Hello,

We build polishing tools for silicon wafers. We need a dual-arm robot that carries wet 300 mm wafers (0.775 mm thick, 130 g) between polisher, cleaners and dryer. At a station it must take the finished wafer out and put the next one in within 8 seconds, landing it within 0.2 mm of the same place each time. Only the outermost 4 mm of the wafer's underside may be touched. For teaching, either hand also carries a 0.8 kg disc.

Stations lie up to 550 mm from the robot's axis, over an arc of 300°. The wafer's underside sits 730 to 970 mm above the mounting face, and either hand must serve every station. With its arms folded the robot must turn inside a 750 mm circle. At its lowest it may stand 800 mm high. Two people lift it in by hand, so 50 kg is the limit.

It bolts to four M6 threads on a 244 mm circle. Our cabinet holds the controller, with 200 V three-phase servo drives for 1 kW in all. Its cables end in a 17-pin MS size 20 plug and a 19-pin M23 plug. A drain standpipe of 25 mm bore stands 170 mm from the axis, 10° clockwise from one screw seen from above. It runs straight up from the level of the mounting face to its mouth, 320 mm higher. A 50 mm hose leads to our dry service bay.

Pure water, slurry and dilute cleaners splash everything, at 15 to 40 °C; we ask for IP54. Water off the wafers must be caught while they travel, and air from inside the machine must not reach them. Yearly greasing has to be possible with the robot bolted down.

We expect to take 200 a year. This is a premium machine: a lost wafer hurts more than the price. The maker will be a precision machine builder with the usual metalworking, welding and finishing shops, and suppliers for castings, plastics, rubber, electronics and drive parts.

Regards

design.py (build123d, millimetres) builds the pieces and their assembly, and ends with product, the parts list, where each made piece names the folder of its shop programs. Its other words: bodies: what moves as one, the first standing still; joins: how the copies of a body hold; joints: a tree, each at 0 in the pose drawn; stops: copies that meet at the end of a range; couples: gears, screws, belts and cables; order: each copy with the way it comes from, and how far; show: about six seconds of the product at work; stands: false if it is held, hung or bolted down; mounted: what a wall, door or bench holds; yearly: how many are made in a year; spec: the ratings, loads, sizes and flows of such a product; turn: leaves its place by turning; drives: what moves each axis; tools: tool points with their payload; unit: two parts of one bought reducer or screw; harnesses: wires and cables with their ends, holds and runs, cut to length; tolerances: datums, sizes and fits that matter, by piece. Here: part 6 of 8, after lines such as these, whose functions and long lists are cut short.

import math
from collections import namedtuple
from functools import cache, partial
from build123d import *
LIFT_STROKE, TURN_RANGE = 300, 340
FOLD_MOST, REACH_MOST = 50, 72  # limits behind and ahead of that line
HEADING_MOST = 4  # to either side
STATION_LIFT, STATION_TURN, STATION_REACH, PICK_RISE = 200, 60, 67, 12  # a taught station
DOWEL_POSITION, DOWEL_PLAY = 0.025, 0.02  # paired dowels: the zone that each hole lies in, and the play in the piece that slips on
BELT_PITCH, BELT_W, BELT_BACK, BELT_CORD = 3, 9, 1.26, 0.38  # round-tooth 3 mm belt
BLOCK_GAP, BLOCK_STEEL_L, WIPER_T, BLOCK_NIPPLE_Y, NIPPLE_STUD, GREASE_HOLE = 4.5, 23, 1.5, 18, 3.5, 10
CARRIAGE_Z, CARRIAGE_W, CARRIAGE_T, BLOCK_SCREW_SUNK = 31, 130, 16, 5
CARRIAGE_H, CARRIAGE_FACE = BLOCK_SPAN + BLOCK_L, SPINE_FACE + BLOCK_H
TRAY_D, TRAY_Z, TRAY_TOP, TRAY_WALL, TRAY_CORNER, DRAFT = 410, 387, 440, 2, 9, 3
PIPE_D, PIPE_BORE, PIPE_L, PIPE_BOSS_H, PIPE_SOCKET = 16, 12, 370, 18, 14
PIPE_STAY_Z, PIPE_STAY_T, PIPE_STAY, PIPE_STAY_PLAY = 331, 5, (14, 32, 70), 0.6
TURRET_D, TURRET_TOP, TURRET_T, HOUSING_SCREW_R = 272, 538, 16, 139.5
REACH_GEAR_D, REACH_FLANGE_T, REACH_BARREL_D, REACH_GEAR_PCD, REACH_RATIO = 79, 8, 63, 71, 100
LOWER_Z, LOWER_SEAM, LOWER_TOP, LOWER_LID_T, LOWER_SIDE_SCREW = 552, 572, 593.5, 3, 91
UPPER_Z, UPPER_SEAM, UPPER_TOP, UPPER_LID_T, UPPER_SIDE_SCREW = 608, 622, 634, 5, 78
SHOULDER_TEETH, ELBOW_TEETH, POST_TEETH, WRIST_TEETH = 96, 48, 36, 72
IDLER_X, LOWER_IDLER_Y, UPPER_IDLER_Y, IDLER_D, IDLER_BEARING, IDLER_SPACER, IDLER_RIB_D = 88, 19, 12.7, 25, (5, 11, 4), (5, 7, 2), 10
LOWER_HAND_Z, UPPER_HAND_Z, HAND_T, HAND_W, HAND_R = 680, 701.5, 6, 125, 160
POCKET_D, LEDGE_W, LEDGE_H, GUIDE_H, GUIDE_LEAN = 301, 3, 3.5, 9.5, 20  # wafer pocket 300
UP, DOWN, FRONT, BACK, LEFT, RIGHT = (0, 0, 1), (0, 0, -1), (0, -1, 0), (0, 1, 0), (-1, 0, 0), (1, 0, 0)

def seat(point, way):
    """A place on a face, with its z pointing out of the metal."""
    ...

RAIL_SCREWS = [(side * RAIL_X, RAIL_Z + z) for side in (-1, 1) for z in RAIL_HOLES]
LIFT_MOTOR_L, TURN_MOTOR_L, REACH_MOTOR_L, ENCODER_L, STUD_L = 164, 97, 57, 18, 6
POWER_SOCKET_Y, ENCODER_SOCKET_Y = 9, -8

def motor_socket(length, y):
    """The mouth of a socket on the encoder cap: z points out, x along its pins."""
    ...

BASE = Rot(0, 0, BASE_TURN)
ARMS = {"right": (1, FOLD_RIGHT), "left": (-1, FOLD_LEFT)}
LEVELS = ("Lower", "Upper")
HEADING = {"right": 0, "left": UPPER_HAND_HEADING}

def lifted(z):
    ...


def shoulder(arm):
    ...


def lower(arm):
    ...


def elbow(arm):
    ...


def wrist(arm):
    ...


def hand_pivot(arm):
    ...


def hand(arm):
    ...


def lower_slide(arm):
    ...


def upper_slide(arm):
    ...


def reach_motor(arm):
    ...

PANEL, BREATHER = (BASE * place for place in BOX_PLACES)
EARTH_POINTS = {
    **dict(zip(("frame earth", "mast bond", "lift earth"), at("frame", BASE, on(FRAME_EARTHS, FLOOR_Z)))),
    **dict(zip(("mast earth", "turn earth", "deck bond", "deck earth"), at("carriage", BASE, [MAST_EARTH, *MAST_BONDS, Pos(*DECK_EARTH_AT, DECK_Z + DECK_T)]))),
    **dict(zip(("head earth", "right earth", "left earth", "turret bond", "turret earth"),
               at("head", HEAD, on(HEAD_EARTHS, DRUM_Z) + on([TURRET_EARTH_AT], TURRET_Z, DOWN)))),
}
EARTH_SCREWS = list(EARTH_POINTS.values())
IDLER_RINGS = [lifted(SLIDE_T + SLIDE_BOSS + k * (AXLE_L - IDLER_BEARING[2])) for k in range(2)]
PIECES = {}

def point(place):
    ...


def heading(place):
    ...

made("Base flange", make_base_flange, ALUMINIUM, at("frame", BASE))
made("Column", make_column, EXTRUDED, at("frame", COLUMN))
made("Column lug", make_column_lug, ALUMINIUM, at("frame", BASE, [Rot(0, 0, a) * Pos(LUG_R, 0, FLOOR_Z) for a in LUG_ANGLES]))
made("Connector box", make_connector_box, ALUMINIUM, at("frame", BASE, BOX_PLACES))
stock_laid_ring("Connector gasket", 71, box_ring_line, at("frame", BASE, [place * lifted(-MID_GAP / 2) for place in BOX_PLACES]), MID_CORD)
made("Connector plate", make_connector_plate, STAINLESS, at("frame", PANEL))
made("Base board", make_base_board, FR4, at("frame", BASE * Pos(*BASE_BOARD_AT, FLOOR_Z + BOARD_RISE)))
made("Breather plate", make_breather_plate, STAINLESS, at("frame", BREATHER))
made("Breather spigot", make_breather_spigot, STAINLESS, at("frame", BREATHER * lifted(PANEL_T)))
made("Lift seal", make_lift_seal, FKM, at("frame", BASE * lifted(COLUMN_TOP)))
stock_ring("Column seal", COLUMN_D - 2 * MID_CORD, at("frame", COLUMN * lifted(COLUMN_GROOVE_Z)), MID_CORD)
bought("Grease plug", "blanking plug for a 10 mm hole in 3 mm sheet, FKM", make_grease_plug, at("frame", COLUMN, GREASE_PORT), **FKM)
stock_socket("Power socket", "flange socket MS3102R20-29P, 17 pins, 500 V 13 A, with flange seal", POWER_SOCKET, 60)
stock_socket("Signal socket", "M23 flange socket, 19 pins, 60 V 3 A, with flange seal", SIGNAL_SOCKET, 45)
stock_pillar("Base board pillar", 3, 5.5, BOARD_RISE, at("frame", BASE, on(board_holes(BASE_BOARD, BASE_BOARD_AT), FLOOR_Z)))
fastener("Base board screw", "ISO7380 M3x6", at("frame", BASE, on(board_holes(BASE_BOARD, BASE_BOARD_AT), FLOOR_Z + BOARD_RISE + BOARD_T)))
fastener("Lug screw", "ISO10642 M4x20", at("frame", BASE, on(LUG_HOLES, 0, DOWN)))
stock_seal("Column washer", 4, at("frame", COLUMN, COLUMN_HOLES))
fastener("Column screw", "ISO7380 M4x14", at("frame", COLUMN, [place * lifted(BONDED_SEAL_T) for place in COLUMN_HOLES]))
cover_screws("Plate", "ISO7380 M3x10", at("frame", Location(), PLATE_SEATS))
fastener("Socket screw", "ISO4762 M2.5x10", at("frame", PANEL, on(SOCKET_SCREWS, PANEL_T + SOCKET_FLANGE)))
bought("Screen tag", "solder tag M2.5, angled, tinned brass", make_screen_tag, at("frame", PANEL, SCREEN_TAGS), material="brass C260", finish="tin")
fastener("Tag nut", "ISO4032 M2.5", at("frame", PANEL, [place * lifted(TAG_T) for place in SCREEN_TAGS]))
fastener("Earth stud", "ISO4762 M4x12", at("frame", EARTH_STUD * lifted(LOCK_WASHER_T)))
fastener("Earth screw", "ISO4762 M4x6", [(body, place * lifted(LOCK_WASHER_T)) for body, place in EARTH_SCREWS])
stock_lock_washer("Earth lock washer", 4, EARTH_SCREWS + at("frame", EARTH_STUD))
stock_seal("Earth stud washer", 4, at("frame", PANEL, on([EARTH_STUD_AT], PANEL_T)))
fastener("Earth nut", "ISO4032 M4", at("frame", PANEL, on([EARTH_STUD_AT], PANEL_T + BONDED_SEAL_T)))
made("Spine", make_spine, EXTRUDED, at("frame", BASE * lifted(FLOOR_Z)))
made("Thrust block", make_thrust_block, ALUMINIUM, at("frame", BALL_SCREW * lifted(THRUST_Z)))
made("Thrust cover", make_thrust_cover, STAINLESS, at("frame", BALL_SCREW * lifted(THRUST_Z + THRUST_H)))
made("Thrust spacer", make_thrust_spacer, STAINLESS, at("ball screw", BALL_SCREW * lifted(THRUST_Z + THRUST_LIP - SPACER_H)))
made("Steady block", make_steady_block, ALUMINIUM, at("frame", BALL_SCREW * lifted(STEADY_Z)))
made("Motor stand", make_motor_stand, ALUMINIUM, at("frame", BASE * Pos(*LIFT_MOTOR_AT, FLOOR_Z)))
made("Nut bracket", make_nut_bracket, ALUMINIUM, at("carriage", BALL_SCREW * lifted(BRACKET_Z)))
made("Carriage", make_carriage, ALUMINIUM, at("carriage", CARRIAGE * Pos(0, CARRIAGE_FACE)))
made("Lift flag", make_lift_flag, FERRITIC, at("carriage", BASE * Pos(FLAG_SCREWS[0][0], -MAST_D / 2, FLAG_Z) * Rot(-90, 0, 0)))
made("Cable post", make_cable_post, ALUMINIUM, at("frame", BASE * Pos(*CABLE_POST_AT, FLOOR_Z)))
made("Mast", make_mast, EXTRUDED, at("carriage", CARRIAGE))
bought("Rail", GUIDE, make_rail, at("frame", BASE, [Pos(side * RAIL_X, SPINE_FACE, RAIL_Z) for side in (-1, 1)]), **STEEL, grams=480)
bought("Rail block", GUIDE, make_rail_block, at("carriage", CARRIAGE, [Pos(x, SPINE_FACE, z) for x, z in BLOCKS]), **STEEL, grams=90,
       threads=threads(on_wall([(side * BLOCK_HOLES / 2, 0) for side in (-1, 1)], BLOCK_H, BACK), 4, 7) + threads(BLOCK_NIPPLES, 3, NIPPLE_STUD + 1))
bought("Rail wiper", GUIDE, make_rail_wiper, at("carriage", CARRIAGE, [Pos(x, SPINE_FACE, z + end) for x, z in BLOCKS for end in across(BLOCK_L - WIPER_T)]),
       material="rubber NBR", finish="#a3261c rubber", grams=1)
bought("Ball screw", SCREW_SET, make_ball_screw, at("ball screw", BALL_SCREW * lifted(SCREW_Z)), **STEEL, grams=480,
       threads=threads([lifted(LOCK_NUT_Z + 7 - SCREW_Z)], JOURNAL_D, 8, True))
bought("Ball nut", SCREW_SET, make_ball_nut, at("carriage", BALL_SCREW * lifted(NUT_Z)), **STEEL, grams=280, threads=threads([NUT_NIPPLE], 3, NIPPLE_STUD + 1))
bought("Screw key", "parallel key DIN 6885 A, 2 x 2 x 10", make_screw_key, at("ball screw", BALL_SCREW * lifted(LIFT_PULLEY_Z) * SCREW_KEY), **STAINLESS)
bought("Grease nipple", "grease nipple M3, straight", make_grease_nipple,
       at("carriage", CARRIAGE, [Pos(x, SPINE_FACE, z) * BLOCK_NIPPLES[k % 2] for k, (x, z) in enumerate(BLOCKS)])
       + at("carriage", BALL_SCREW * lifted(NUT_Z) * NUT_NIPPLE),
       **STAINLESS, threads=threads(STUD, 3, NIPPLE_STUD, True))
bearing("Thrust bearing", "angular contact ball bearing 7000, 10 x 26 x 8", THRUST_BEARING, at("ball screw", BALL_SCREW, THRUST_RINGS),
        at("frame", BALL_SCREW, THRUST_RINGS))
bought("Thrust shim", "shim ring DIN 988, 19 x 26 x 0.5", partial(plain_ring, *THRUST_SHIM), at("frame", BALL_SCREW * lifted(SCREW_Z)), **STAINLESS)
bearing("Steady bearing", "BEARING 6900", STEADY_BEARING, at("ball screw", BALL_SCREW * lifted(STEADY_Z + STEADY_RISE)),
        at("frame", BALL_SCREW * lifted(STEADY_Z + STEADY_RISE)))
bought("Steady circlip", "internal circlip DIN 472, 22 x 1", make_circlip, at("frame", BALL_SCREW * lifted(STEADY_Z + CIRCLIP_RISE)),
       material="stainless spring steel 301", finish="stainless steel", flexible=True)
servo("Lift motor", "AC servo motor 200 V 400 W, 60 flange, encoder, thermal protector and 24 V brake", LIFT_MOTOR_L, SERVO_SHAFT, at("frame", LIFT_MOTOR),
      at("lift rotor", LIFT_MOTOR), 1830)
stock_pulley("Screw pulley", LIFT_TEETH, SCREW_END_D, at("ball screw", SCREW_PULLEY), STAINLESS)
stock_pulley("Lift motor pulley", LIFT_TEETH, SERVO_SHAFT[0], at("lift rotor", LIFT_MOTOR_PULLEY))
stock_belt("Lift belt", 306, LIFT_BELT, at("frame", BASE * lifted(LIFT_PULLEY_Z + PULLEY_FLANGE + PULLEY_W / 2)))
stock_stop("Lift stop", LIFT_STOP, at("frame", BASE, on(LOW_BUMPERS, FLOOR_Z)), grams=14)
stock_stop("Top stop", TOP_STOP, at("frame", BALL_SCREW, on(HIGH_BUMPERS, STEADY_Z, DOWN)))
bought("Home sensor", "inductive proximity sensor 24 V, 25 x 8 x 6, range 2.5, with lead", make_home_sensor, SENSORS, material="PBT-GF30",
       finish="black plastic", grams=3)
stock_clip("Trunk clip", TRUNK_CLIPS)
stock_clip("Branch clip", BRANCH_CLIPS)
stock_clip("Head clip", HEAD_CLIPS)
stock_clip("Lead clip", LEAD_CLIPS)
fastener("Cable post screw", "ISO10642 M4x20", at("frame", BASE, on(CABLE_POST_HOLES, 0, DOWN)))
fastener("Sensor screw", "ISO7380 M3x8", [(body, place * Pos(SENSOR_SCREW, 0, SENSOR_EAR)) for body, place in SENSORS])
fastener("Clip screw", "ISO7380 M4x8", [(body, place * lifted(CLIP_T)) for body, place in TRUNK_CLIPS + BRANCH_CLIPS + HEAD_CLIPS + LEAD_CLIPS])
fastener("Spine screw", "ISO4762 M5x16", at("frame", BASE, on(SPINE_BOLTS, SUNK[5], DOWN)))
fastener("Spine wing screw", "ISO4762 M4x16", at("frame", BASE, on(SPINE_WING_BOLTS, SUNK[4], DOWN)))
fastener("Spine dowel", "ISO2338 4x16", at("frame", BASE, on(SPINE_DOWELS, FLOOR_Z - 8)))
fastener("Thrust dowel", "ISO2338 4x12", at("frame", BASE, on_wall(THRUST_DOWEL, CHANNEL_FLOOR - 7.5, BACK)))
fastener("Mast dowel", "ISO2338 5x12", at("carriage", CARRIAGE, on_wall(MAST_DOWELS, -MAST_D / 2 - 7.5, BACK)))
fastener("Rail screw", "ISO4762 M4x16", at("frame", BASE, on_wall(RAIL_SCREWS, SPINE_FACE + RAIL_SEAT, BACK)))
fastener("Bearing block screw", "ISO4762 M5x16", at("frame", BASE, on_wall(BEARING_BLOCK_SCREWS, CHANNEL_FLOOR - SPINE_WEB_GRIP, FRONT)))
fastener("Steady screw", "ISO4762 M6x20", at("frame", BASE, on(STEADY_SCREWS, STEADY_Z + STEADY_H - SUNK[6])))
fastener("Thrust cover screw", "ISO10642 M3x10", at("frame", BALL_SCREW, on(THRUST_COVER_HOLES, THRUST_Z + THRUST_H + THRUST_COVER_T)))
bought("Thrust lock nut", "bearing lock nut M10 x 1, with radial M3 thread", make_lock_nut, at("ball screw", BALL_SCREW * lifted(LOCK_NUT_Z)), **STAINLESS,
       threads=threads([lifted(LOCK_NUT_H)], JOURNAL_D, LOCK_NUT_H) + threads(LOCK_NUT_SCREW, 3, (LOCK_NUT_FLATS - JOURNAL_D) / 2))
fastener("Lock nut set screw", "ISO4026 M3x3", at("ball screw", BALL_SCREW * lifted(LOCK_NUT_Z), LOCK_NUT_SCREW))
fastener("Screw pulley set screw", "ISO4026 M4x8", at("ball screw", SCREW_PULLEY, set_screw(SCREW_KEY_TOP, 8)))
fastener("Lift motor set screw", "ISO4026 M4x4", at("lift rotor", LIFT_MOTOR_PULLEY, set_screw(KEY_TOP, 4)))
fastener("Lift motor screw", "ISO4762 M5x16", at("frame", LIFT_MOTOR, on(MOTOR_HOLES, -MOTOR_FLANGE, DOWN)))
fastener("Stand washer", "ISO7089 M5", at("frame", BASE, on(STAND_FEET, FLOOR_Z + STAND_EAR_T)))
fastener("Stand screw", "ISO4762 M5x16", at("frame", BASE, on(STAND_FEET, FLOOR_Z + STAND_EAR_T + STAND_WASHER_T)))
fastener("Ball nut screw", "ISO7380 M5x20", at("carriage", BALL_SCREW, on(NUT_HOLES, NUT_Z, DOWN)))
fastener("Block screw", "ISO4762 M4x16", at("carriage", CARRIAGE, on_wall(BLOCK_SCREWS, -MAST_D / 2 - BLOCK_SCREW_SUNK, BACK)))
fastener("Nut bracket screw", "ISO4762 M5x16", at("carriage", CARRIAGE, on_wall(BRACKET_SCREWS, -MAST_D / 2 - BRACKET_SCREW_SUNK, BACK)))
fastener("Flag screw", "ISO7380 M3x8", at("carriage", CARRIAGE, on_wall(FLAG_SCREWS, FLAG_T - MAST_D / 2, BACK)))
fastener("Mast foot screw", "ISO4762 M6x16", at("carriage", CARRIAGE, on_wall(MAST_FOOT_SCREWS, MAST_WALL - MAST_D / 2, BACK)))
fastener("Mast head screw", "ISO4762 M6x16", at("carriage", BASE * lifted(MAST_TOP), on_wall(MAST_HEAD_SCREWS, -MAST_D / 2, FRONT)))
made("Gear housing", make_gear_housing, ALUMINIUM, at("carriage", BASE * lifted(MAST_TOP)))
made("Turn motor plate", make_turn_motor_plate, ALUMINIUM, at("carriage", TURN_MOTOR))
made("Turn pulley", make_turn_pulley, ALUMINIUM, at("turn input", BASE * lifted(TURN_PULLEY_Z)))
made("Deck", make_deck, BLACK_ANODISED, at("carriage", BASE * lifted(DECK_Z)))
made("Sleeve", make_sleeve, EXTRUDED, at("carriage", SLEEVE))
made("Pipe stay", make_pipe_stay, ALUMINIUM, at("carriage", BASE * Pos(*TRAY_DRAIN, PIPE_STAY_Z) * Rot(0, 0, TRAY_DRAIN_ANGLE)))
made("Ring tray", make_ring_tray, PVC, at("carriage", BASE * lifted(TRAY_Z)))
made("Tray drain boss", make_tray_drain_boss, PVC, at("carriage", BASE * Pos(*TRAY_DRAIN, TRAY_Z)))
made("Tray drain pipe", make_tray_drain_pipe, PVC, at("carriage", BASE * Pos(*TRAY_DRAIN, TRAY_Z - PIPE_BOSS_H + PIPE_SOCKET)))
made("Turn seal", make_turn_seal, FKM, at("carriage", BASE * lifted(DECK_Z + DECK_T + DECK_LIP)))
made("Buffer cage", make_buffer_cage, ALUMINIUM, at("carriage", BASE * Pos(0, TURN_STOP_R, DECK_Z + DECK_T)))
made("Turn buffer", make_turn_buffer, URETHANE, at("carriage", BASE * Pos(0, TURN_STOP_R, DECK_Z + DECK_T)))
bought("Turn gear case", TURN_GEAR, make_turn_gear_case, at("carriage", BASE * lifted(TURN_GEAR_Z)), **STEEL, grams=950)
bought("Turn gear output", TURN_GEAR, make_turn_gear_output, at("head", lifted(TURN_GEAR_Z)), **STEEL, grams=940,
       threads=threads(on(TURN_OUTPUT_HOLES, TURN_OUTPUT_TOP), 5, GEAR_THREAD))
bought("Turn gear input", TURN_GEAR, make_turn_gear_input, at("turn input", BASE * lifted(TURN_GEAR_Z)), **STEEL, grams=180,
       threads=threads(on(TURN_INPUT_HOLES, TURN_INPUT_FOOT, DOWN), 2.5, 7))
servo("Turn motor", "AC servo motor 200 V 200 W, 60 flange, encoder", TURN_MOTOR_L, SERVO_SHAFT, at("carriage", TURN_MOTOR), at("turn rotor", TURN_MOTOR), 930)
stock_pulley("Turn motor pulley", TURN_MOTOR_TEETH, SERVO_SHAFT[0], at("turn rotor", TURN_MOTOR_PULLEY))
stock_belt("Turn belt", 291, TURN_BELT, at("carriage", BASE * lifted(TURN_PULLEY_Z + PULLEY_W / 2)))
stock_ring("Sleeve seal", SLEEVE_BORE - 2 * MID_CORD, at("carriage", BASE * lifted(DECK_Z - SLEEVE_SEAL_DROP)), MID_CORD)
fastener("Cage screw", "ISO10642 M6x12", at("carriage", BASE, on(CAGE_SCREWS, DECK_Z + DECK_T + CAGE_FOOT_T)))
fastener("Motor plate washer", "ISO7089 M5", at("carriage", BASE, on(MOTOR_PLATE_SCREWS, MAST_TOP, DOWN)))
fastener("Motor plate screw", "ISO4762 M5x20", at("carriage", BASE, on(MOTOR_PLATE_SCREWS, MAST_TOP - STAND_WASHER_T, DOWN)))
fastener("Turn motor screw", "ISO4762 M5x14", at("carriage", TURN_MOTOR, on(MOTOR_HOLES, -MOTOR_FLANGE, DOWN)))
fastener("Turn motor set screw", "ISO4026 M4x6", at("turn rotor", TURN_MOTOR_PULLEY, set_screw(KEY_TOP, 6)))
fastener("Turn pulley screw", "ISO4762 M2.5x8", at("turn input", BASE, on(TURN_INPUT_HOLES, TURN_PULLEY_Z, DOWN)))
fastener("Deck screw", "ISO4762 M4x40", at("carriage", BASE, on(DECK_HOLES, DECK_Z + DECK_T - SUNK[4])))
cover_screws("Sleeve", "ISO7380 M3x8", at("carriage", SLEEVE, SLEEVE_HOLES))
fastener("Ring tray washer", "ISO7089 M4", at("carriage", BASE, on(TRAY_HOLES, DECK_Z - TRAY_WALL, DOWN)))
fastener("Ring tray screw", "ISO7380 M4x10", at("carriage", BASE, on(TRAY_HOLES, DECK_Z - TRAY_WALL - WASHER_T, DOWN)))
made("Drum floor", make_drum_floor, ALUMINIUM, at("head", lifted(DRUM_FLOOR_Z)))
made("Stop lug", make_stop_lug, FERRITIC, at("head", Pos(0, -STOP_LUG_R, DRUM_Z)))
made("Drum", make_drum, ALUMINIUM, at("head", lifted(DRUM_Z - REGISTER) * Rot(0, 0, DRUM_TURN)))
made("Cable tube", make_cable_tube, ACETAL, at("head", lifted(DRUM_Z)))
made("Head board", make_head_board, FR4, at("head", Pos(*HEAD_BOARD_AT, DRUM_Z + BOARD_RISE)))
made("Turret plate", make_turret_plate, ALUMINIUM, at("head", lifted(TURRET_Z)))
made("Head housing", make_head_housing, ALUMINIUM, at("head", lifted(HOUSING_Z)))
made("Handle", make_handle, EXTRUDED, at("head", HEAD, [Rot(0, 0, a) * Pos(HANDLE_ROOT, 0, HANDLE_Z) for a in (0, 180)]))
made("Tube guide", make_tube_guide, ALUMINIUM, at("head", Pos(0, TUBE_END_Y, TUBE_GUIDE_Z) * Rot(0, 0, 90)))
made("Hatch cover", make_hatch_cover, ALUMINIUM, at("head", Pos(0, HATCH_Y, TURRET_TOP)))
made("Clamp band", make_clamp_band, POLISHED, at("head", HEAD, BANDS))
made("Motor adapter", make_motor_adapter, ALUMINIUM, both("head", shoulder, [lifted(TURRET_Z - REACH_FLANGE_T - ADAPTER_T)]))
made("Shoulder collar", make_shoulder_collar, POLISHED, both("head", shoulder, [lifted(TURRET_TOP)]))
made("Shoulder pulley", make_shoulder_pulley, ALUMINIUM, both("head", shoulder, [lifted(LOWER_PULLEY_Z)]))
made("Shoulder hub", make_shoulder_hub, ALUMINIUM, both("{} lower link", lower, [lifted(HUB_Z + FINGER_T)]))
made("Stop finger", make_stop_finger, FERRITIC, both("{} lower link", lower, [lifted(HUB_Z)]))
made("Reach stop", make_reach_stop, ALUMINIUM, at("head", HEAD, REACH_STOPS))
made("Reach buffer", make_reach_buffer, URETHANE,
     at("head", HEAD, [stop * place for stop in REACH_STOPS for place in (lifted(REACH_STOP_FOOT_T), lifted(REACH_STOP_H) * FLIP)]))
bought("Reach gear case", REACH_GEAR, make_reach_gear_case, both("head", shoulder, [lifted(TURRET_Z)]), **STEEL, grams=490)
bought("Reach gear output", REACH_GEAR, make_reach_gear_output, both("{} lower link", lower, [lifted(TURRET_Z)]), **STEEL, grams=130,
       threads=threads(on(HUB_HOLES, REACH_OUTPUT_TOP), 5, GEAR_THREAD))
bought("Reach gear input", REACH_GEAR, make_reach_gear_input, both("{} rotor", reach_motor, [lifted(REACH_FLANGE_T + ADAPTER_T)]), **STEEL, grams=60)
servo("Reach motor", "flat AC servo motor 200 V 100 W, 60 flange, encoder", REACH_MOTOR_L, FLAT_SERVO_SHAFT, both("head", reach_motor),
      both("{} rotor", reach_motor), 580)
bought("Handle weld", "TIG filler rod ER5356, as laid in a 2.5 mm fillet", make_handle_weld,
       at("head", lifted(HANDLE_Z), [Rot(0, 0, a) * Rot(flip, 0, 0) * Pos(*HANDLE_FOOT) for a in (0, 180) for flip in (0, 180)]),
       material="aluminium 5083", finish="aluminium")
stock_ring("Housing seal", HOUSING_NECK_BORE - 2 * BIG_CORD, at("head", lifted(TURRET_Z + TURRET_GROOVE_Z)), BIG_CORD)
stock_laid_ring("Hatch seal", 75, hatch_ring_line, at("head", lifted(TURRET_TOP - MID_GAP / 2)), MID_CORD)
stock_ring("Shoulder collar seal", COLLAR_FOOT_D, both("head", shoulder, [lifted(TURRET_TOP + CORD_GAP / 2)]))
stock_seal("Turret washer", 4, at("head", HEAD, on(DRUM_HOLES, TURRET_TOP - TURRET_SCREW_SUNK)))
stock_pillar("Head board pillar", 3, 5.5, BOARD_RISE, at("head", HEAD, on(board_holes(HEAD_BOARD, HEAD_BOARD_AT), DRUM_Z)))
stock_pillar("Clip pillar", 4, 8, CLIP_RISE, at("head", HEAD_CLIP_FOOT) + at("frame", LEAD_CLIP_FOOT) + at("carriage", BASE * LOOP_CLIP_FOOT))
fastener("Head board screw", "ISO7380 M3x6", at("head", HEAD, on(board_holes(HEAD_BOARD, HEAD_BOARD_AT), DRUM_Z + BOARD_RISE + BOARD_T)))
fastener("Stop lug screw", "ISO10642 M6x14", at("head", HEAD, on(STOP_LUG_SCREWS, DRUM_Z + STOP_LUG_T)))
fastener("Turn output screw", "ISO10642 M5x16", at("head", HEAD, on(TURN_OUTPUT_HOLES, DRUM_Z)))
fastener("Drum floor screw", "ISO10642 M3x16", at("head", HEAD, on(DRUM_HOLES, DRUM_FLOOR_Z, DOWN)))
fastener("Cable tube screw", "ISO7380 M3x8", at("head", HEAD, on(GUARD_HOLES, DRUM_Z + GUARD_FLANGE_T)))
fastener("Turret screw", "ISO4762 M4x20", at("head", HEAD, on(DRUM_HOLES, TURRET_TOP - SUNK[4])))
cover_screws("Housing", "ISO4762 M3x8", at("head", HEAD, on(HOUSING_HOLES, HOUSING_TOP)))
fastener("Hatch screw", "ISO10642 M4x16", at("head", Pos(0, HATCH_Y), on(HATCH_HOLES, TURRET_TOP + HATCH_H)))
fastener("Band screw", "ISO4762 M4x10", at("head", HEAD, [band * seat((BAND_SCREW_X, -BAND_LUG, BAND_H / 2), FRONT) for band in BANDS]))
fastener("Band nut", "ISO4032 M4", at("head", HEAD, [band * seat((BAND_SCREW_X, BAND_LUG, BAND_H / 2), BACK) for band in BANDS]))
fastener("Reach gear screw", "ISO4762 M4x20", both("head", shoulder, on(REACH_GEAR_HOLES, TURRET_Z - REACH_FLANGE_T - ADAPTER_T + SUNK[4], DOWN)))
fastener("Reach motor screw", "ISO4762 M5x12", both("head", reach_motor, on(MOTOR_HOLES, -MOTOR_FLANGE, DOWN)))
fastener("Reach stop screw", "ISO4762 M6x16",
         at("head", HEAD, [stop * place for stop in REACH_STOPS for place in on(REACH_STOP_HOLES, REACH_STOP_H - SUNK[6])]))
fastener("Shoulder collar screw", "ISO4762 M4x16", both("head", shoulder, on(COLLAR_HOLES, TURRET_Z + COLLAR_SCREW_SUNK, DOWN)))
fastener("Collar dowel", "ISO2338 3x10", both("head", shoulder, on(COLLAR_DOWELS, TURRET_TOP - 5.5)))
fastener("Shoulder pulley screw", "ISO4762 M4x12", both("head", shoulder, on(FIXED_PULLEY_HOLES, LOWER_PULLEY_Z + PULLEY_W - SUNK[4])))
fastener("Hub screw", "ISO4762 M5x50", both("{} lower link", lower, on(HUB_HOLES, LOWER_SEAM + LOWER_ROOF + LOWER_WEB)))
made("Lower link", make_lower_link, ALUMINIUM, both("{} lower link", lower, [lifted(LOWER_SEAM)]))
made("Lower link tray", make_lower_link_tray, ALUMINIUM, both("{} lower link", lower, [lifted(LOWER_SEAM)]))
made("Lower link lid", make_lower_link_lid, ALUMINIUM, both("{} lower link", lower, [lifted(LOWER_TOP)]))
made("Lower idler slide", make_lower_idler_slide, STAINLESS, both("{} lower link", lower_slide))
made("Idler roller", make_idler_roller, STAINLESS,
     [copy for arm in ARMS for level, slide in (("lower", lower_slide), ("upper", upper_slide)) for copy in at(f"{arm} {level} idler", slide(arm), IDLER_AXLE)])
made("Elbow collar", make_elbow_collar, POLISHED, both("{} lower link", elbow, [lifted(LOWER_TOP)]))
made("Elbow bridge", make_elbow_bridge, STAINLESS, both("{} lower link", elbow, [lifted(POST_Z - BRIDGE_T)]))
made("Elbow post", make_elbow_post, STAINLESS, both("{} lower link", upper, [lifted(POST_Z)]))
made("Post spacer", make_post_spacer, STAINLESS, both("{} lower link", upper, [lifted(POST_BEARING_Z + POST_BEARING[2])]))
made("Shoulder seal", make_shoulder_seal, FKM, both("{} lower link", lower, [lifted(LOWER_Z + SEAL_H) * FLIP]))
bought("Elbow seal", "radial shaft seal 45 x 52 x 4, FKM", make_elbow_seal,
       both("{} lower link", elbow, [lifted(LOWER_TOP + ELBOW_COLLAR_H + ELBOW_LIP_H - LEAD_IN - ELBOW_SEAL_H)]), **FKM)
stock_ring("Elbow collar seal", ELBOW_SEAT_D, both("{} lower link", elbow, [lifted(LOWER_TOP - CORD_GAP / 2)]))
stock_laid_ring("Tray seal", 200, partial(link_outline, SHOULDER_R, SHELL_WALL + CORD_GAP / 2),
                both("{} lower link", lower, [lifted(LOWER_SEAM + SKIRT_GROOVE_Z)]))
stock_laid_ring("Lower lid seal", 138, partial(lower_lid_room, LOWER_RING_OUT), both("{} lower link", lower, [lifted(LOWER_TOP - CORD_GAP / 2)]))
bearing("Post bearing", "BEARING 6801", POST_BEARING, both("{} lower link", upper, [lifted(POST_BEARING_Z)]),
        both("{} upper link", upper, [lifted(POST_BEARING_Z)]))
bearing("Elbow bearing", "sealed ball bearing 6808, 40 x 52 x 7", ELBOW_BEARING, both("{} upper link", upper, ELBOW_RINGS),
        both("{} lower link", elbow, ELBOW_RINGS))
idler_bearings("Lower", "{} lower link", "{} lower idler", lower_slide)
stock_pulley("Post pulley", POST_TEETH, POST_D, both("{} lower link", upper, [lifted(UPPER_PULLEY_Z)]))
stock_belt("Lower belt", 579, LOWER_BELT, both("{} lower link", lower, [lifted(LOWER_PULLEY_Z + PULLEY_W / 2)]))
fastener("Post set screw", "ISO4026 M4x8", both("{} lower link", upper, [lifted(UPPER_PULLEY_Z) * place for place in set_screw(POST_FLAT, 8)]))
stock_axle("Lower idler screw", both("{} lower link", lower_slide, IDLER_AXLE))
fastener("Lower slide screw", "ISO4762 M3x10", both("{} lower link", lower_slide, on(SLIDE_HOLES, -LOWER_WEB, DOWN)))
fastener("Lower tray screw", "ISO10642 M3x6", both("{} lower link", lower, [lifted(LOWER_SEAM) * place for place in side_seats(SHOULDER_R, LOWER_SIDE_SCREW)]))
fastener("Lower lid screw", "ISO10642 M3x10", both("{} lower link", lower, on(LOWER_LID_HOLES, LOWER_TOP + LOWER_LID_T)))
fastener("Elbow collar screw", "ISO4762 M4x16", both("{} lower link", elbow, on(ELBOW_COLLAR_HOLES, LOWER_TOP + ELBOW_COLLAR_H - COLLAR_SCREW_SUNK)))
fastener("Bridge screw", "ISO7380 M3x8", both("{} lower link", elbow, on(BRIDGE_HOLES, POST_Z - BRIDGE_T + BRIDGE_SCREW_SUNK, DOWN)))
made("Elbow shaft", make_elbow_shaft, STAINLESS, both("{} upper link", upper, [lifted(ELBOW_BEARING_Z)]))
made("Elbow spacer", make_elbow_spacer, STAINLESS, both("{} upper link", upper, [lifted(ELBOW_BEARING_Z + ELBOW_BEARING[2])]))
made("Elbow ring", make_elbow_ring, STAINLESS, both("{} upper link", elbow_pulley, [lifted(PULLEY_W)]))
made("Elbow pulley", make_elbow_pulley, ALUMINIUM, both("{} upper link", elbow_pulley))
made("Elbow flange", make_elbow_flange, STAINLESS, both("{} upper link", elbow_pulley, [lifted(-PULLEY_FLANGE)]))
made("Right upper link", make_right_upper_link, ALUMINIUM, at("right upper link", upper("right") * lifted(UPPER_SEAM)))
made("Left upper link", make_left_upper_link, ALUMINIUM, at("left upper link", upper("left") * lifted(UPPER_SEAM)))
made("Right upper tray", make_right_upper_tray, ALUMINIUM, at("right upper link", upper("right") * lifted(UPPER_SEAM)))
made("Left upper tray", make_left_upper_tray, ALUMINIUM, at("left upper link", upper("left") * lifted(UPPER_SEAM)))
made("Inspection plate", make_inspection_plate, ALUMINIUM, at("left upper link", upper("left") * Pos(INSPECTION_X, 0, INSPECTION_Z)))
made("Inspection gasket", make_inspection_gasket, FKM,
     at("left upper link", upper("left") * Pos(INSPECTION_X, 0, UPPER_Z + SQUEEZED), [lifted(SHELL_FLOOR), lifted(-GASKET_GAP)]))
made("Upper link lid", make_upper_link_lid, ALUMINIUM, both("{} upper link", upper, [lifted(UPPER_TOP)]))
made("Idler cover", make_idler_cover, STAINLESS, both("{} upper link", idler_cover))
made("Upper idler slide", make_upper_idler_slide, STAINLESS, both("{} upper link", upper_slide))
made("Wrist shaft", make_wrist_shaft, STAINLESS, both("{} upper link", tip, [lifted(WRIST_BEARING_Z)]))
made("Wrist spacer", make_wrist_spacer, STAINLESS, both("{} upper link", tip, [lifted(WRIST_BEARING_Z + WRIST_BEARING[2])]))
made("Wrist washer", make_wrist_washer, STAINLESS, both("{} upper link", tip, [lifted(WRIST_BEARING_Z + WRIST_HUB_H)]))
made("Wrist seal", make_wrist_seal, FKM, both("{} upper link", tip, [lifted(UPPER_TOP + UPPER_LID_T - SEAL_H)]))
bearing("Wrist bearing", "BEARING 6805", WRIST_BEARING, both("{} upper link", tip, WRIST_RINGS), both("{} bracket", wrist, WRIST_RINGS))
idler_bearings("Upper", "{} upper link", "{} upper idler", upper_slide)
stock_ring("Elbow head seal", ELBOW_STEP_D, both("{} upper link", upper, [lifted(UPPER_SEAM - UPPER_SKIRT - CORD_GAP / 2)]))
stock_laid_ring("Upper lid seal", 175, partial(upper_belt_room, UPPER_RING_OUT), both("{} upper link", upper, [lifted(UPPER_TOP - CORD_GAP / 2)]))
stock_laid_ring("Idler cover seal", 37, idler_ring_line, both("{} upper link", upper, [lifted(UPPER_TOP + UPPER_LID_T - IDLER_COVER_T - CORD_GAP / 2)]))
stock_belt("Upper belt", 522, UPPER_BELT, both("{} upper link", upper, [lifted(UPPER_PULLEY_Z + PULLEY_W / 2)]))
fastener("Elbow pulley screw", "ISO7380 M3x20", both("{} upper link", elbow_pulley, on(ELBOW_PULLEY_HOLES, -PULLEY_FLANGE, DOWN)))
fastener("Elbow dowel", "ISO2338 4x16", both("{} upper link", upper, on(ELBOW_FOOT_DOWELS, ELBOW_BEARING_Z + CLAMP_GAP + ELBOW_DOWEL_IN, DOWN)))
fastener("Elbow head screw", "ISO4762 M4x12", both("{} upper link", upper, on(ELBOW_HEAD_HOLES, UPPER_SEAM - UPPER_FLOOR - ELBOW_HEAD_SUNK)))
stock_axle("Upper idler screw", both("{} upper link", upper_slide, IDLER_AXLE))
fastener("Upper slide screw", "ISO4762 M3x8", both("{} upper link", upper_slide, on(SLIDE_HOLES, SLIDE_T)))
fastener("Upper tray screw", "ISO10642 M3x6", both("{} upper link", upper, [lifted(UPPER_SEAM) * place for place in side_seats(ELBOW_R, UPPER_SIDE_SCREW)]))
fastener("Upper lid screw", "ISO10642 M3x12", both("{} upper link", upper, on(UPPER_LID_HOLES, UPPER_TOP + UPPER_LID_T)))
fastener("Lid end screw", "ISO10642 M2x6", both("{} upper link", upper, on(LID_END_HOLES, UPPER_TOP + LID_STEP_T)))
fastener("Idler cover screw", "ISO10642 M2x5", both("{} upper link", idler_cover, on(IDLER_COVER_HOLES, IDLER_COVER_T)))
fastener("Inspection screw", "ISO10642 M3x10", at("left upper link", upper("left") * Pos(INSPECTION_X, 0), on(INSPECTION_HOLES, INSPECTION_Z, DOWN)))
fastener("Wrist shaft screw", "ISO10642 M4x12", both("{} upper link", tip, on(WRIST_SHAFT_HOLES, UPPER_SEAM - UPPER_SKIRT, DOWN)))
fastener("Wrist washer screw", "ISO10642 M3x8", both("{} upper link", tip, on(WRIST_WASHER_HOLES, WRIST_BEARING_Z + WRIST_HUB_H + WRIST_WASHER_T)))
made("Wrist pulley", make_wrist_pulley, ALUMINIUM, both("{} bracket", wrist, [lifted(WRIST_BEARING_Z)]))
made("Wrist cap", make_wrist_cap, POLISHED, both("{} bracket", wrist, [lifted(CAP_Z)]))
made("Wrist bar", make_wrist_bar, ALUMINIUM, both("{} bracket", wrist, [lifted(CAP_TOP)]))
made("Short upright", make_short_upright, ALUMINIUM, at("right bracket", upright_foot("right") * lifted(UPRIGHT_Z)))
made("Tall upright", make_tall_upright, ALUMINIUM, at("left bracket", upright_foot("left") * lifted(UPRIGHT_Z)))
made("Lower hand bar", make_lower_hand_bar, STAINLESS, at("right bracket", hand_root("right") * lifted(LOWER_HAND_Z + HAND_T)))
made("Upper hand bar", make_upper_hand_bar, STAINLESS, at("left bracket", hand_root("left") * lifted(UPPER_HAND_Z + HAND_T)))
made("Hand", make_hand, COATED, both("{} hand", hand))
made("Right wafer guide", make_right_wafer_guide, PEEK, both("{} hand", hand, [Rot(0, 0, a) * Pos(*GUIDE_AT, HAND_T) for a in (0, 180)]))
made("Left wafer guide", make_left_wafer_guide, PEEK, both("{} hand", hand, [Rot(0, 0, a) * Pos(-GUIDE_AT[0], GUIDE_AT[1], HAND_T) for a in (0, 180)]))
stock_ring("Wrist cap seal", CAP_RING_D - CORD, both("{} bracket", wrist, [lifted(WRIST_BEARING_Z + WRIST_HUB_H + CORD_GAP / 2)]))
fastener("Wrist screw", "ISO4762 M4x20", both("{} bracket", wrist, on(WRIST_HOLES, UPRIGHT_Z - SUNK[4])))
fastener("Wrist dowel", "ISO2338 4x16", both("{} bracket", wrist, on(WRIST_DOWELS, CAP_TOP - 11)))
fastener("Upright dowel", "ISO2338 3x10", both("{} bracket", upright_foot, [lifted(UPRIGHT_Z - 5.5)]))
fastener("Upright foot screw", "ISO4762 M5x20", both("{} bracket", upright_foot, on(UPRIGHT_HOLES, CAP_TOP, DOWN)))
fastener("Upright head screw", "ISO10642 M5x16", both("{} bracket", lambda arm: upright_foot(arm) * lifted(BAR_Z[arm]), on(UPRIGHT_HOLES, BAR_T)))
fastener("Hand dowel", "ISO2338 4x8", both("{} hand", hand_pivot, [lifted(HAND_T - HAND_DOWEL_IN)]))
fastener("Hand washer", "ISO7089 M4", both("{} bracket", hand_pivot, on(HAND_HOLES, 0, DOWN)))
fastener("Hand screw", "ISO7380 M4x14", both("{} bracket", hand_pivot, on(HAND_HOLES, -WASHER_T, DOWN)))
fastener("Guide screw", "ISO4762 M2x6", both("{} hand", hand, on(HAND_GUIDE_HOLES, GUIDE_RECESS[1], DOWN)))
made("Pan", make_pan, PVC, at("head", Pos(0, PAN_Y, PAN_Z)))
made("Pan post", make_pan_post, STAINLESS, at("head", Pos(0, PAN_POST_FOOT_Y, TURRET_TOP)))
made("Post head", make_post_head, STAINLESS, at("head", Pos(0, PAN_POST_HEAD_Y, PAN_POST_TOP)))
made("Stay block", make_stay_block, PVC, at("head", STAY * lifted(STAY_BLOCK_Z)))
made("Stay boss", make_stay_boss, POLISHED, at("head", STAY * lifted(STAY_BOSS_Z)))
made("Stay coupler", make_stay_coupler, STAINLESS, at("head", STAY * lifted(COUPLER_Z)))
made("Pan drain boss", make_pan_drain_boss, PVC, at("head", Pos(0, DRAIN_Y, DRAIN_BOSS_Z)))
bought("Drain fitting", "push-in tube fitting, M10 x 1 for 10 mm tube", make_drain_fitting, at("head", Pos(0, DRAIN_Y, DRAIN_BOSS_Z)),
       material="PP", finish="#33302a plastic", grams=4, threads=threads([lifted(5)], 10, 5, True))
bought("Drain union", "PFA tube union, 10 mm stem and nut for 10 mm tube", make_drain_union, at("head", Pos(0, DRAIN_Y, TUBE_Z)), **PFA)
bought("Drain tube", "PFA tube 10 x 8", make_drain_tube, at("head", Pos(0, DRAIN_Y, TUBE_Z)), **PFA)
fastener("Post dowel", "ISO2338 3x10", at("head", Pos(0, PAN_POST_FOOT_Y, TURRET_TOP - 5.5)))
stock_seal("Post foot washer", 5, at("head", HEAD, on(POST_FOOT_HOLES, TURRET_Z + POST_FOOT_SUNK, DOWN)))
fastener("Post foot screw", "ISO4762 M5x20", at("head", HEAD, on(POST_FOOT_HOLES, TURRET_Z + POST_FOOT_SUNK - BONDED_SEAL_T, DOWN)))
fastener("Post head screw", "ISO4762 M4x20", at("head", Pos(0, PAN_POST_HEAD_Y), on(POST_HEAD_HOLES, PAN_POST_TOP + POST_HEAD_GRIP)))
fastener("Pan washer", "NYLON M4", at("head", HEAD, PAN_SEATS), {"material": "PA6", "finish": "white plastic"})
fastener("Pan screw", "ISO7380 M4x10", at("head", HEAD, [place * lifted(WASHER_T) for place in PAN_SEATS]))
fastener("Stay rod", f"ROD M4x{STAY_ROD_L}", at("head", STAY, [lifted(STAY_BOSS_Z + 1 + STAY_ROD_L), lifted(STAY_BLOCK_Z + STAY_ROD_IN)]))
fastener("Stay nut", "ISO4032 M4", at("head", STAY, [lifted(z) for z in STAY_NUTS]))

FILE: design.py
def placed(name):
    shape = PIECES[name].shape()
    return [place * shape for _, place in PIECES[name].copies]


def named(name, arm=None):
    """Each copy's name and place; with an arm, only that arm's half of them."""
    copies = [(f"{name}-{k}", place) for k, (_, place) in enumerate(PIECES[name].copies, 1)]
    half = len(copies) // 2
    return {None: copies, "right": copies[:half], "left": copies[half:]}[arm]


def every(*names, arm=None):
    return [copy for name in names for copy in ([c for c, _ in named(name, arm)] if name in PIECES else [name])]


def one(name, arm, k=0):
    return every(name, arm=arm)[k]


def roller(arm, level):
    return one("Idler roller", arm, LEVELS.index(level))


# ================================================================ order of assembly
def put(*names, way=UP, travel=60, arm=None):
    return [{"put": every(*names, arm=arm), "from": list(way), "travel": travel}]


def along_axis(*names, travel=25, arm=None, only=None):
    """Screws, pins and the like, each along its own axis; those that point the same way share a step."""
    steps = []
    for name in names:
        ways = {}
        for copy, place in named(name, arm) if only is None else [named(name)[k] for k in only]:
            ways.setdefault(tuple(heading(place)), []).append(copy)
        steps += [{"put": copies, "from": list(way), "travel": travel} for way, copies in ways.items()]
    return steps


def looped(name, arm=None):
    return [{"put": every(name, arm=arm), "in_place": "wound"}]


def rings(name, k, way, arm=None):
    return put(one(f"{name} inner", arm, k), one(f"{name} outer", arm, k), way=way)


def earthed(*points):
    return along_axis("Earth lock washer", "Earth screw", only=[list(EARTH_POINTS).index(name) for name in points])


def group(name, *steps):
    return [{"group": name, "steps": sum(steps, [])}]


REAR = heading(BASE * seat((0, 0, 0), BACK))
UNDER_BLOCKS = [k for k, (_, z) in enumerate(RAIL_SCREWS) if z < CARRIAGE_Z + CARRIAGE_H]
TRAY_DROP = TRAY_Z - PIPE_BOSS_H - PIPE_STAY_Z - PIPE_STAY_T  # the loose tray rests on the pipe's stay, and bares the sleeve's screws
BASE_ORDER = [
    put("Base flange"), along_axis("Spine dowel"), put("Spine"), along_axis("Spine screw", "Spine wing screw"),
    along_axis("Thrust dowel", "Home sensor", "Sensor screw", only=[0]),
    group("thrust block", put("Thrust block"), rings("Thrust bearing", 0, UP), rings("Thrust bearing", 1, UP),
          along_axis("Thrust shim", "Thrust cover", "Thrust cover screw")),
    group("steady block", put("Steady block"), rings("Steady bearing", 0, DOWN), put("Steady circlip", way=DOWN), along_axis("Top stop")),
    group("screw set", put("Ball screw", "Ball nut"), along_axis("Grease nipple", only=[4]), put("Nut bracket", travel=360), along_axis("Ball nut screw"),
          put("@thrust block", way=DOWN), put("Thrust spacer", way=DOWN), put("Thrust lock nut", way=DOWN), along_axis("Screw key"),
          put("Screw pulley", way=DOWN), along_axis("Lock nut set screw", "Screw pulley set screw"), put("@steady block")),
    put("@screw set", way=REAR, travel=100), along_axis("Bearing block screw", "Steady screw"),
    *[put(f"Rail-{k}", *every("Rail block")[2 * k - 2:2 * k], *every("Rail wiper")[4 * k - 4:4 * k], way=REAR) for k in (1, 2)],
    along_axis("Rail screw", only=[k for k in range(len(RAIL_SCREWS)) if k not in UNDER_BLOCKS]),
    [{**step, "aside": {runner: [0, 0, LIFT_STROKE / 2] for runner in every("Rail block", "Rail wiper")}}
     for step in along_axis("Rail screw", only=UNDER_BLOCKS)],
    [{"put": step["put"], "path": [[2 * NIPPLE_STUD * v for v in step["from"]], [round(40 * v, 3) for v in REAR]]}
     for step in along_axis("Grease nipple", only=range(4))],
    along_axis("Lift stop"), put("Carriage", way=REAR), along_axis("Mast dowel", "Block screw", "Nut bracket screw", "Lift flag", "Flag screw"),
    group("lift motor", put("Lift motor case", "Lift motor shaft"), put("Lift motor pulley", way=DOWN), along_axis("Lift motor set screw"),
          put("Motor stand", way=DOWN), along_axis("Lift motor screw")),
    looped("Lift belt"), put("@lift motor"), along_axis("Stand washer", "Stand screw"),
]
TURN_ORDER = [
    group("turn motor", put("Turn motor case", "Turn motor shaft"), put("Turn motor pulley"), along_axis("Turn motor set screw"),
          put("Turn motor plate"), along_axis("Turn motor screw", travel=120)),
    group("turn gear", put("Turn gear case", "Turn gear output", "Turn gear input"), put("Turn pulley", way=DOWN), along_axis("Turn pulley screw"),
          looped("Turn belt")),
    group("mast", put("Mast"), put("Gear housing"), along_axis("Mast head screw"), along_axis("Clip pillar", only=[2]),
          along_axis("Trunk clip", only=[2, 3], travel=70), along_axis("Branch clip"), along_axis("Clip screw", only=[2, 3, 4], travel=70),
          earthed("mast earth", "turn earth", "deck bond")),
    put("@mast", way=REAR, travel=200), along_axis("Mast foot screw", travel=80),
    put("@turn gear"), put("@turn motor", way=DOWN), along_axis("Motor plate washer", "Motor plate screw", travel=120),
    earthed("frame earth", "mast bond", "lift earth"),
    along_axis("Base board pillar", "Base board", "Base board screw"), along_axis("Clip pillar", only=[1]), along_axis("Lead clip"),
    along_axis("Clip screw", only=[6]), along_axis("Column lug", "Lug screw"),
    group("cable post", put("Cable post"), along_axis("Trunk clip", "Clip screw", only=[0, 1])), put("@cable post"), along_axis("Cable post screw"),
    group("column", put("Column"), along_axis("Connector box", "Lift seal", "Grease plug"), put("Column seal", way=DOWN)),
    put("@column", travel=450), along_axis("Column washer", "Column screw"),
    group("connector plate", put("Connector plate"),
          along_axis("Power socket", "Signal socket", "Socket screw", "Screen tag", "Tag nut"), along_axis("Earth lock washer", only=[len(EARTH_SCREWS)]),
          along_axis("Earth stud", "Earth stud washer", "Earth nut")),
    group("breather", put("Breather plate"), along_axis("Breather spigot")),
    along_axis("Connector gasket"), put("@connector plate", way=heading(PANEL)), put("@breather", way=heading(BREATHER)),
    along_axis("Plate washer", "Plate screw"),
    group("sleeve", put("Sleeve"), put("Pipe stay", way=REAR)),
    group("ring tray", put("Ring tray"), put("Tray drain boss", way=DOWN), put("Tray drain pipe", way=DOWN)),
    group("deck", put("Deck"), put("Sleeve seal", way=DOWN), put("@ring tray", way=DOWN), put("@sleeve", way=DOWN, travel=430),
          [{**step, "aside": {copy: [0, 0, -TRAY_DROP] for copy in every("Ring tray", "Tray drain boss", "Tray drain pipe")}}
           for step in along_axis("Sleeve washer", "Sleeve screw")],
          along_axis("Ring tray washer", "Ring tray screw", "Turn seal", "Turn buffer"), put("Buffer cage"), along_axis("Cage screw"),
          along_axis("Home sensor", "Sensor screw", only=[1])),
    put("@deck", travel=430), along_axis("Deck screw", travel=50), earthed("deck earth"),
]
HEAD_ORDER = [
    group("drum", put("Drum floor"), along_axis("Stop lug", "Stop lug screw", "Drum", "Drum floor screw")),
    put("@drum"), along_axis("Turn output screw"), put("Cable tube", travel=160), along_axis("Cable tube screw"),
    along_axis("Clip pillar", only=[0]), along_axis("Head clip"), along_axis("Clip screw", only=[5]),
    earthed("head earth", "right earth", "left earth", "turret bond"), along_axis("Head board pillar", "Head board", "Head board screw"),
    *[group(f"{arm} stop", put("Reach stop", arm=arm), put("Reach buffer", arm=arm)) for arm in ARMS],
    group("turret", put("Turret plate"), put("Housing seal", way=DOWN), along_axis("Post dowel", "Collar dowel"), put("Pan post"),
          along_axis("Post foot washer", "Post foot screw"), along_axis("Home sensor", "Sensor screw", only=[2, 3]),
          *[put("Reach gear case", "Reach gear output", "Reach gear input", way=DOWN, arm=arm) for arm in ARMS],
          put("Motor adapter", way=DOWN), along_axis("Reach gear screw"),
          *[put("Reach motor case", "Reach motor shaft", way=DOWN, arm=arm) for arm in ARMS],
          along_axis("Reach motor screw"), *[put(f"@{arm} stop") for arm in ARMS],
          along_axis("Reach stop screw", "Stop finger", "Shoulder hub", "Shoulder collar seal"), put("Shoulder collar"),
          along_axis("Shoulder collar screw")),
    put("@turret", travel=100), along_axis("Turret washer", "Turret screw"), earthed("turret earth"), along_axis("Hatch seal", "Hatch cover", "Hatch screw"),
    group("housing", put("Head housing"), *[put(name, way=way, arm=arm) for arm, way in zip(ARMS, (RIGHT, LEFT)) for name in ("Handle weld", "Handle")],
          put("Tube guide", way=BACK)),
    put("@housing", travel=220), along_axis("Housing washer", "Housing screw"),
    group("front band", put("Clamp band-1"), put("Stay boss", way=FRONT)),
    put("@front band", way=FRONT, travel=160), put("Clamp band-2", way=BACK, travel=160), along_axis("Band screw", "Band nut"),
]


def roller_group(arm, level, foot, head):
    return group(f"{arm} {level.lower()} roller", put(roller(arm, level)), rings(f"{level} idler", 0, foot, arm),
                 put(f"{level} idler spacer", way=head, arm=arm), rings(f"{level} idler", 1, head, arm))


def arm_order(arm):
    fit, drive = partial(put, arm=arm), partial(along_axis, arm=arm)
    underside = put(f"{arm.title()} upper tray", way=DOWN) + drive("Upper tray screw")
    if arm == "left":
        inner, outer = (put(gasket, way=DOWN) for gasket in every("Inspection gasket"))
        underside = inner + underside + outer + put("Inspection plate", way=DOWN) + along_axis("Inspection screw")
    return [
        group(f"{arm} elbow", fit("Elbow collar"), rings("Elbow bearing", 0, DOWN, arm), fit("Elbow spacer"), rings("Elbow bearing", 1, UP, arm),
              fit("Elbow seal"), fit("Elbow shaft"), drive("Elbow dowel"), fit("Elbow ring", way=DOWN), fit("Elbow pulley", way=DOWN),
              fit("Elbow flange", way=DOWN), drive("Elbow pulley screw")),
        group(f"{arm} post", fit("Elbow bridge"), fit("Elbow post")), roller_group(arm, "Lower", UP, DOWN), roller_group(arm, "Upper", DOWN, UP),
        group(f"{arm} lower tray", fit("Lower link tray"), drive("Shoulder seal")),
        group(f"{arm} wrist", fit("Wrist pulley"), rings("Wrist bearing", 0, DOWN, arm), fit("Wrist spacer"), rings("Wrist bearing", 1, UP, arm),
              fit("Wrist shaft", way=DOWN), drive("Wrist washer", "Wrist washer screw")),
        group(f"{arm} upper link", put(f"{arm.title()} upper link"), fit(f"@{arm} wrist"), drive("Wrist shaft screw"), underside),
        # The post goes in after the upper link, so that its bearing centres it before the bridge is screwed tight
        group(f"{arm} links", fit("Lower link"), fit("Tray seal", way=DOWN), fit("Elbow collar seal"), fit(f"@{arm} elbow"),
              drive("Elbow collar screw", "Lower idler slide", "Lower slide screw"),
              fit(f"@{arm} lower roller", way=DOWN), drive("Lower idler screw"), fit("Shoulder pulley", way=DOWN), looped("Lower belt", arm),
              fit("Elbow head seal"), fit(f"@{arm} upper link"), drive("Elbow head screw"), fit(f"@{arm} post", way=DOWN, travel=90),
              rings("Post bearing", 0, UP, arm), drive("Bridge screw"), fit(f"@{arm} lower tray", way=DOWN), drive("Lower tray screw")),
        fit(f"@{arm} links"), drive("Shoulder pulley screw", "Hub screw", travel=65), drive("Lower lid seal"),
        [{"put": every("Lower link lid", arm=arm), "path": [[0, 0, 5], [round(-8 * v, 3) for v in lower(arm).x_axis.direction], [0, 0, 50]]}],
        drive("Lower lid screw", "Post spacer", "Post pulley", "Post set screw", "Upper idler slide"),
        fit(f"@{arm} upper roller"), drive("Upper idler screw"), looped("Upper belt", arm),
        drive("Upper slide screw", "Upper lid seal"), group(f"{arm} upper lid", fit("Upper link lid"), drive("Wrist seal")), fit(f"@{arm} upper lid"),
        drive("Upper lid screw", "Lid end screw", "Idler cover seal", "Idler cover", "Idler cover screw"),
        group(f"{arm} cap", fit("Wrist cap"), drive("Wrist dowel"), fit("Wrist cap seal", way=DOWN)), fit(f"@{arm} cap"),
        group(f"{arm} bracket", fit("Wrist bar"), drive("Upright dowel"), put("Short upright" if arm == "right" else "Tall upright"),
              drive("Upright foot screw")),
        fit(f"@{arm} bracket"), drive("Wrist screw"),
    ]


PAN_ORDER = [
    put("Post head"), along_axis("Post head screw", travel=40),
    # The stay is built short, and is screwed up into its block and locked once the pan is on
    *map(put, ("Stay rod-1", "Stay nut-1", "Stay nut-2", "Stay coupler", "Stay rod-2", "Stay nut-3", "Stay nut-4", "Stay nut-5")),
    group("pan", put("Pan"), put("Stay block", "Pan drain boss", way=DOWN), *[put(name, way=DOWN) for name in ("Drain fitting", "Drain union", "Drain tube")]),
    put("@pan", travel=320), along_axis("Pan washer", "Pan screw"),
]


def hand_order(arm):
    level = "Lower" if arm == "right" else "Upper"
    return [
        group(f"{arm} hand", put("Hand", arm=arm), put("Right wafer guide", "Left wafer guide", "Hand dowel", arm=arm), along_axis("Guide screw", arm=arm),
              put(f"{level} hand bar"), along_axis("Hand washer", "Hand screw", arm=arm)),
        put(f"@{arm} hand"), along_axis("Upright head screw", arm=arm),
    ]


# ================================================================ joints and drives
def hinge(name, on_body, moves, place, axis=UP, **more):
    return {"name": name, "type": "hinge", "on": on_body, "moves": moves, "at": point(place), "axis": list(axis), **more}


def heading_range(arm):
    """A hand is set by hand about its dowel, as far as its slots allow, and clamped by their two screws; this takes up the upper belt's timing."""
    return [side * HEADING_MOST - HEADING[arm] for side in (-1, 1)]


def arm_joints(arm):
    side, fold = ARMS[arm]
    forward, back, ahead = (0, 0, -side), fold - FOLD_MOST, fold + REACH_MOST
    return [
        hinge(f"{arm} reach", "head", f"{arm} lower link", shoulder(arm) * lifted(TURRET_TOP), forward, range=[back, ahead]),
        hinge(f"{arm} rotor", "head", f"{arm} rotor", reach_motor(arm), forward),
        hinge(f"{arm} elbow", f"{arm} lower link", f"{arm} upper link", elbow(arm) * lifted(LOWER_TOP), forward, range=[-2 * ahead, -2 * back]),
        hinge(f"{arm} wrist", f"{arm} upper link", f"{arm} bracket", wrist(arm) * lifted(UPPER_TOP), forward, range=[back, ahead]),
        hinge(f"{arm} heading", f"{arm} bracket", f"{arm} hand", hand_pivot(arm) * lifted(HAND_T), range=heading_range(arm),
              holds_by=[one("Hand washer", arm), one("Hand", arm)]),
        hinge(f"{arm} lower idler", f"{arm} lower link", f"{arm} lower idler", lower_slide(arm) * IDLER_RINGS[1], forward),
        hinge(f"{arm} upper idler", f"{arm} upper link", f"{arm} upper idler", upper_slide(arm) * IDLER_RINGS[1], forward),
    ]


def belt_stage(arm, level, drive, fixed, fixed_teeth, follows, driven, driven_teeth):
    """A link swings round a pulley that stands still. The belt runs off it, turns the idler on its back the link's way, and the far pulley the other way."""
    idler, wheel, loop = f"{arm} {level.lower()} idler", roller(arm, level), one(f"{level} belt", arm)
    idler_pitches = math.pi * (IDLER_D + 2 * BELT_CORD) / BELT_PITCH
    return [
        {"follows": idler, "drive": f"{arm} {drive}", "ratio": fixed_teeth / idler_pitches, "between": [wheel, one(fixed, arm)], "belt": loop},
        {"follows": f"{arm} {follows}", "drive": idler, "ratio": -idler_pitches / driven_teeth, "between": [one(driven, arm), wheel], "belt": loop,
         "crossed": True},  # the belt is open: the idler turns the other way because it runs on its back
    ]


def arm_couples(arm):
    return [
        {"follows": f"{arm} rotor", "drive": f"{arm} reach", "ratio": -REACH_RATIO, "between": every("Reach gear input", "Reach gear output", arm=arm),
         "unit": True},
        *belt_stage(arm, "Lower", "reach", "Shoulder pulley", SHOULDER_TEETH, "elbow", "Elbow pulley", ELBOW_TEETH),
        *belt_stage(arm, "Upper", "elbow", "Post pulley", POST_TEETH, "wrist", "Wrist pulley", WRIST_TEETH),
    ]


def wafer_centre(arm):
    return point(hand(arm) * lifted(HAND_T + LEDGE_H))


def extended(arm):
    return ARMS[arm][1] + STATION_REACH


def bodies():
    members = {}
    for name, piece in PIECES.items():
        for k, (body, _) in enumerate(piece.copies, 1):
            members.setdefault(body, []).append(f"{name}-{k}")
    return members


def joined(name, to, how):
    """The copies of a piece, shared out in their order among the copies of another."""
    copies, mates = every(name), every(to)
    return [[copy, mates[k * len(mates) // len(copies)], how] for k, copy in enumerate(copies)]


def dowel_holes(seats):
    """A pair of dowel holes, held so close to their places that any two pieces of a lot go together."""
    return {"features": [{"at": point(place * lifted(-2)), "position": DOWEL_POSITION} for place in seats]}


# ================================================================ wiring
def pointing(axis):
    return [round(v, 6) for v in axis.direction]


def in_base(x, y, z):
    return point(BASE * Pos(x, y, z))


def terminal(copy, by, place, **more):
    """The wires leave along the place's z; their row runs along its x."""
    return {"on": copy, "by": by, "at": point(place), "out": heading(place), "row": pointing(place.x_axis), **more}


def motor_plug(axis, y, **more):
    name, k, length = {"LIFT": ("Lift", 0, LIFT_MOTOR_L), "TURN": ("Turn", 0, TURN_MOTOR_L), "RIGHT": ("Reach", 0, REACH_MOTOR_L),
                       "LEFT": ("Reach", 1, REACH_MOTOR_L)}[axis]
    copy, place = named(f"{name} motor case")[k]
    return terminal(copy, "Micro-Fit 2x4" if y == POWER_SOCKET_Y else "JST PH 6", place * motor_socket(length, y), **more)
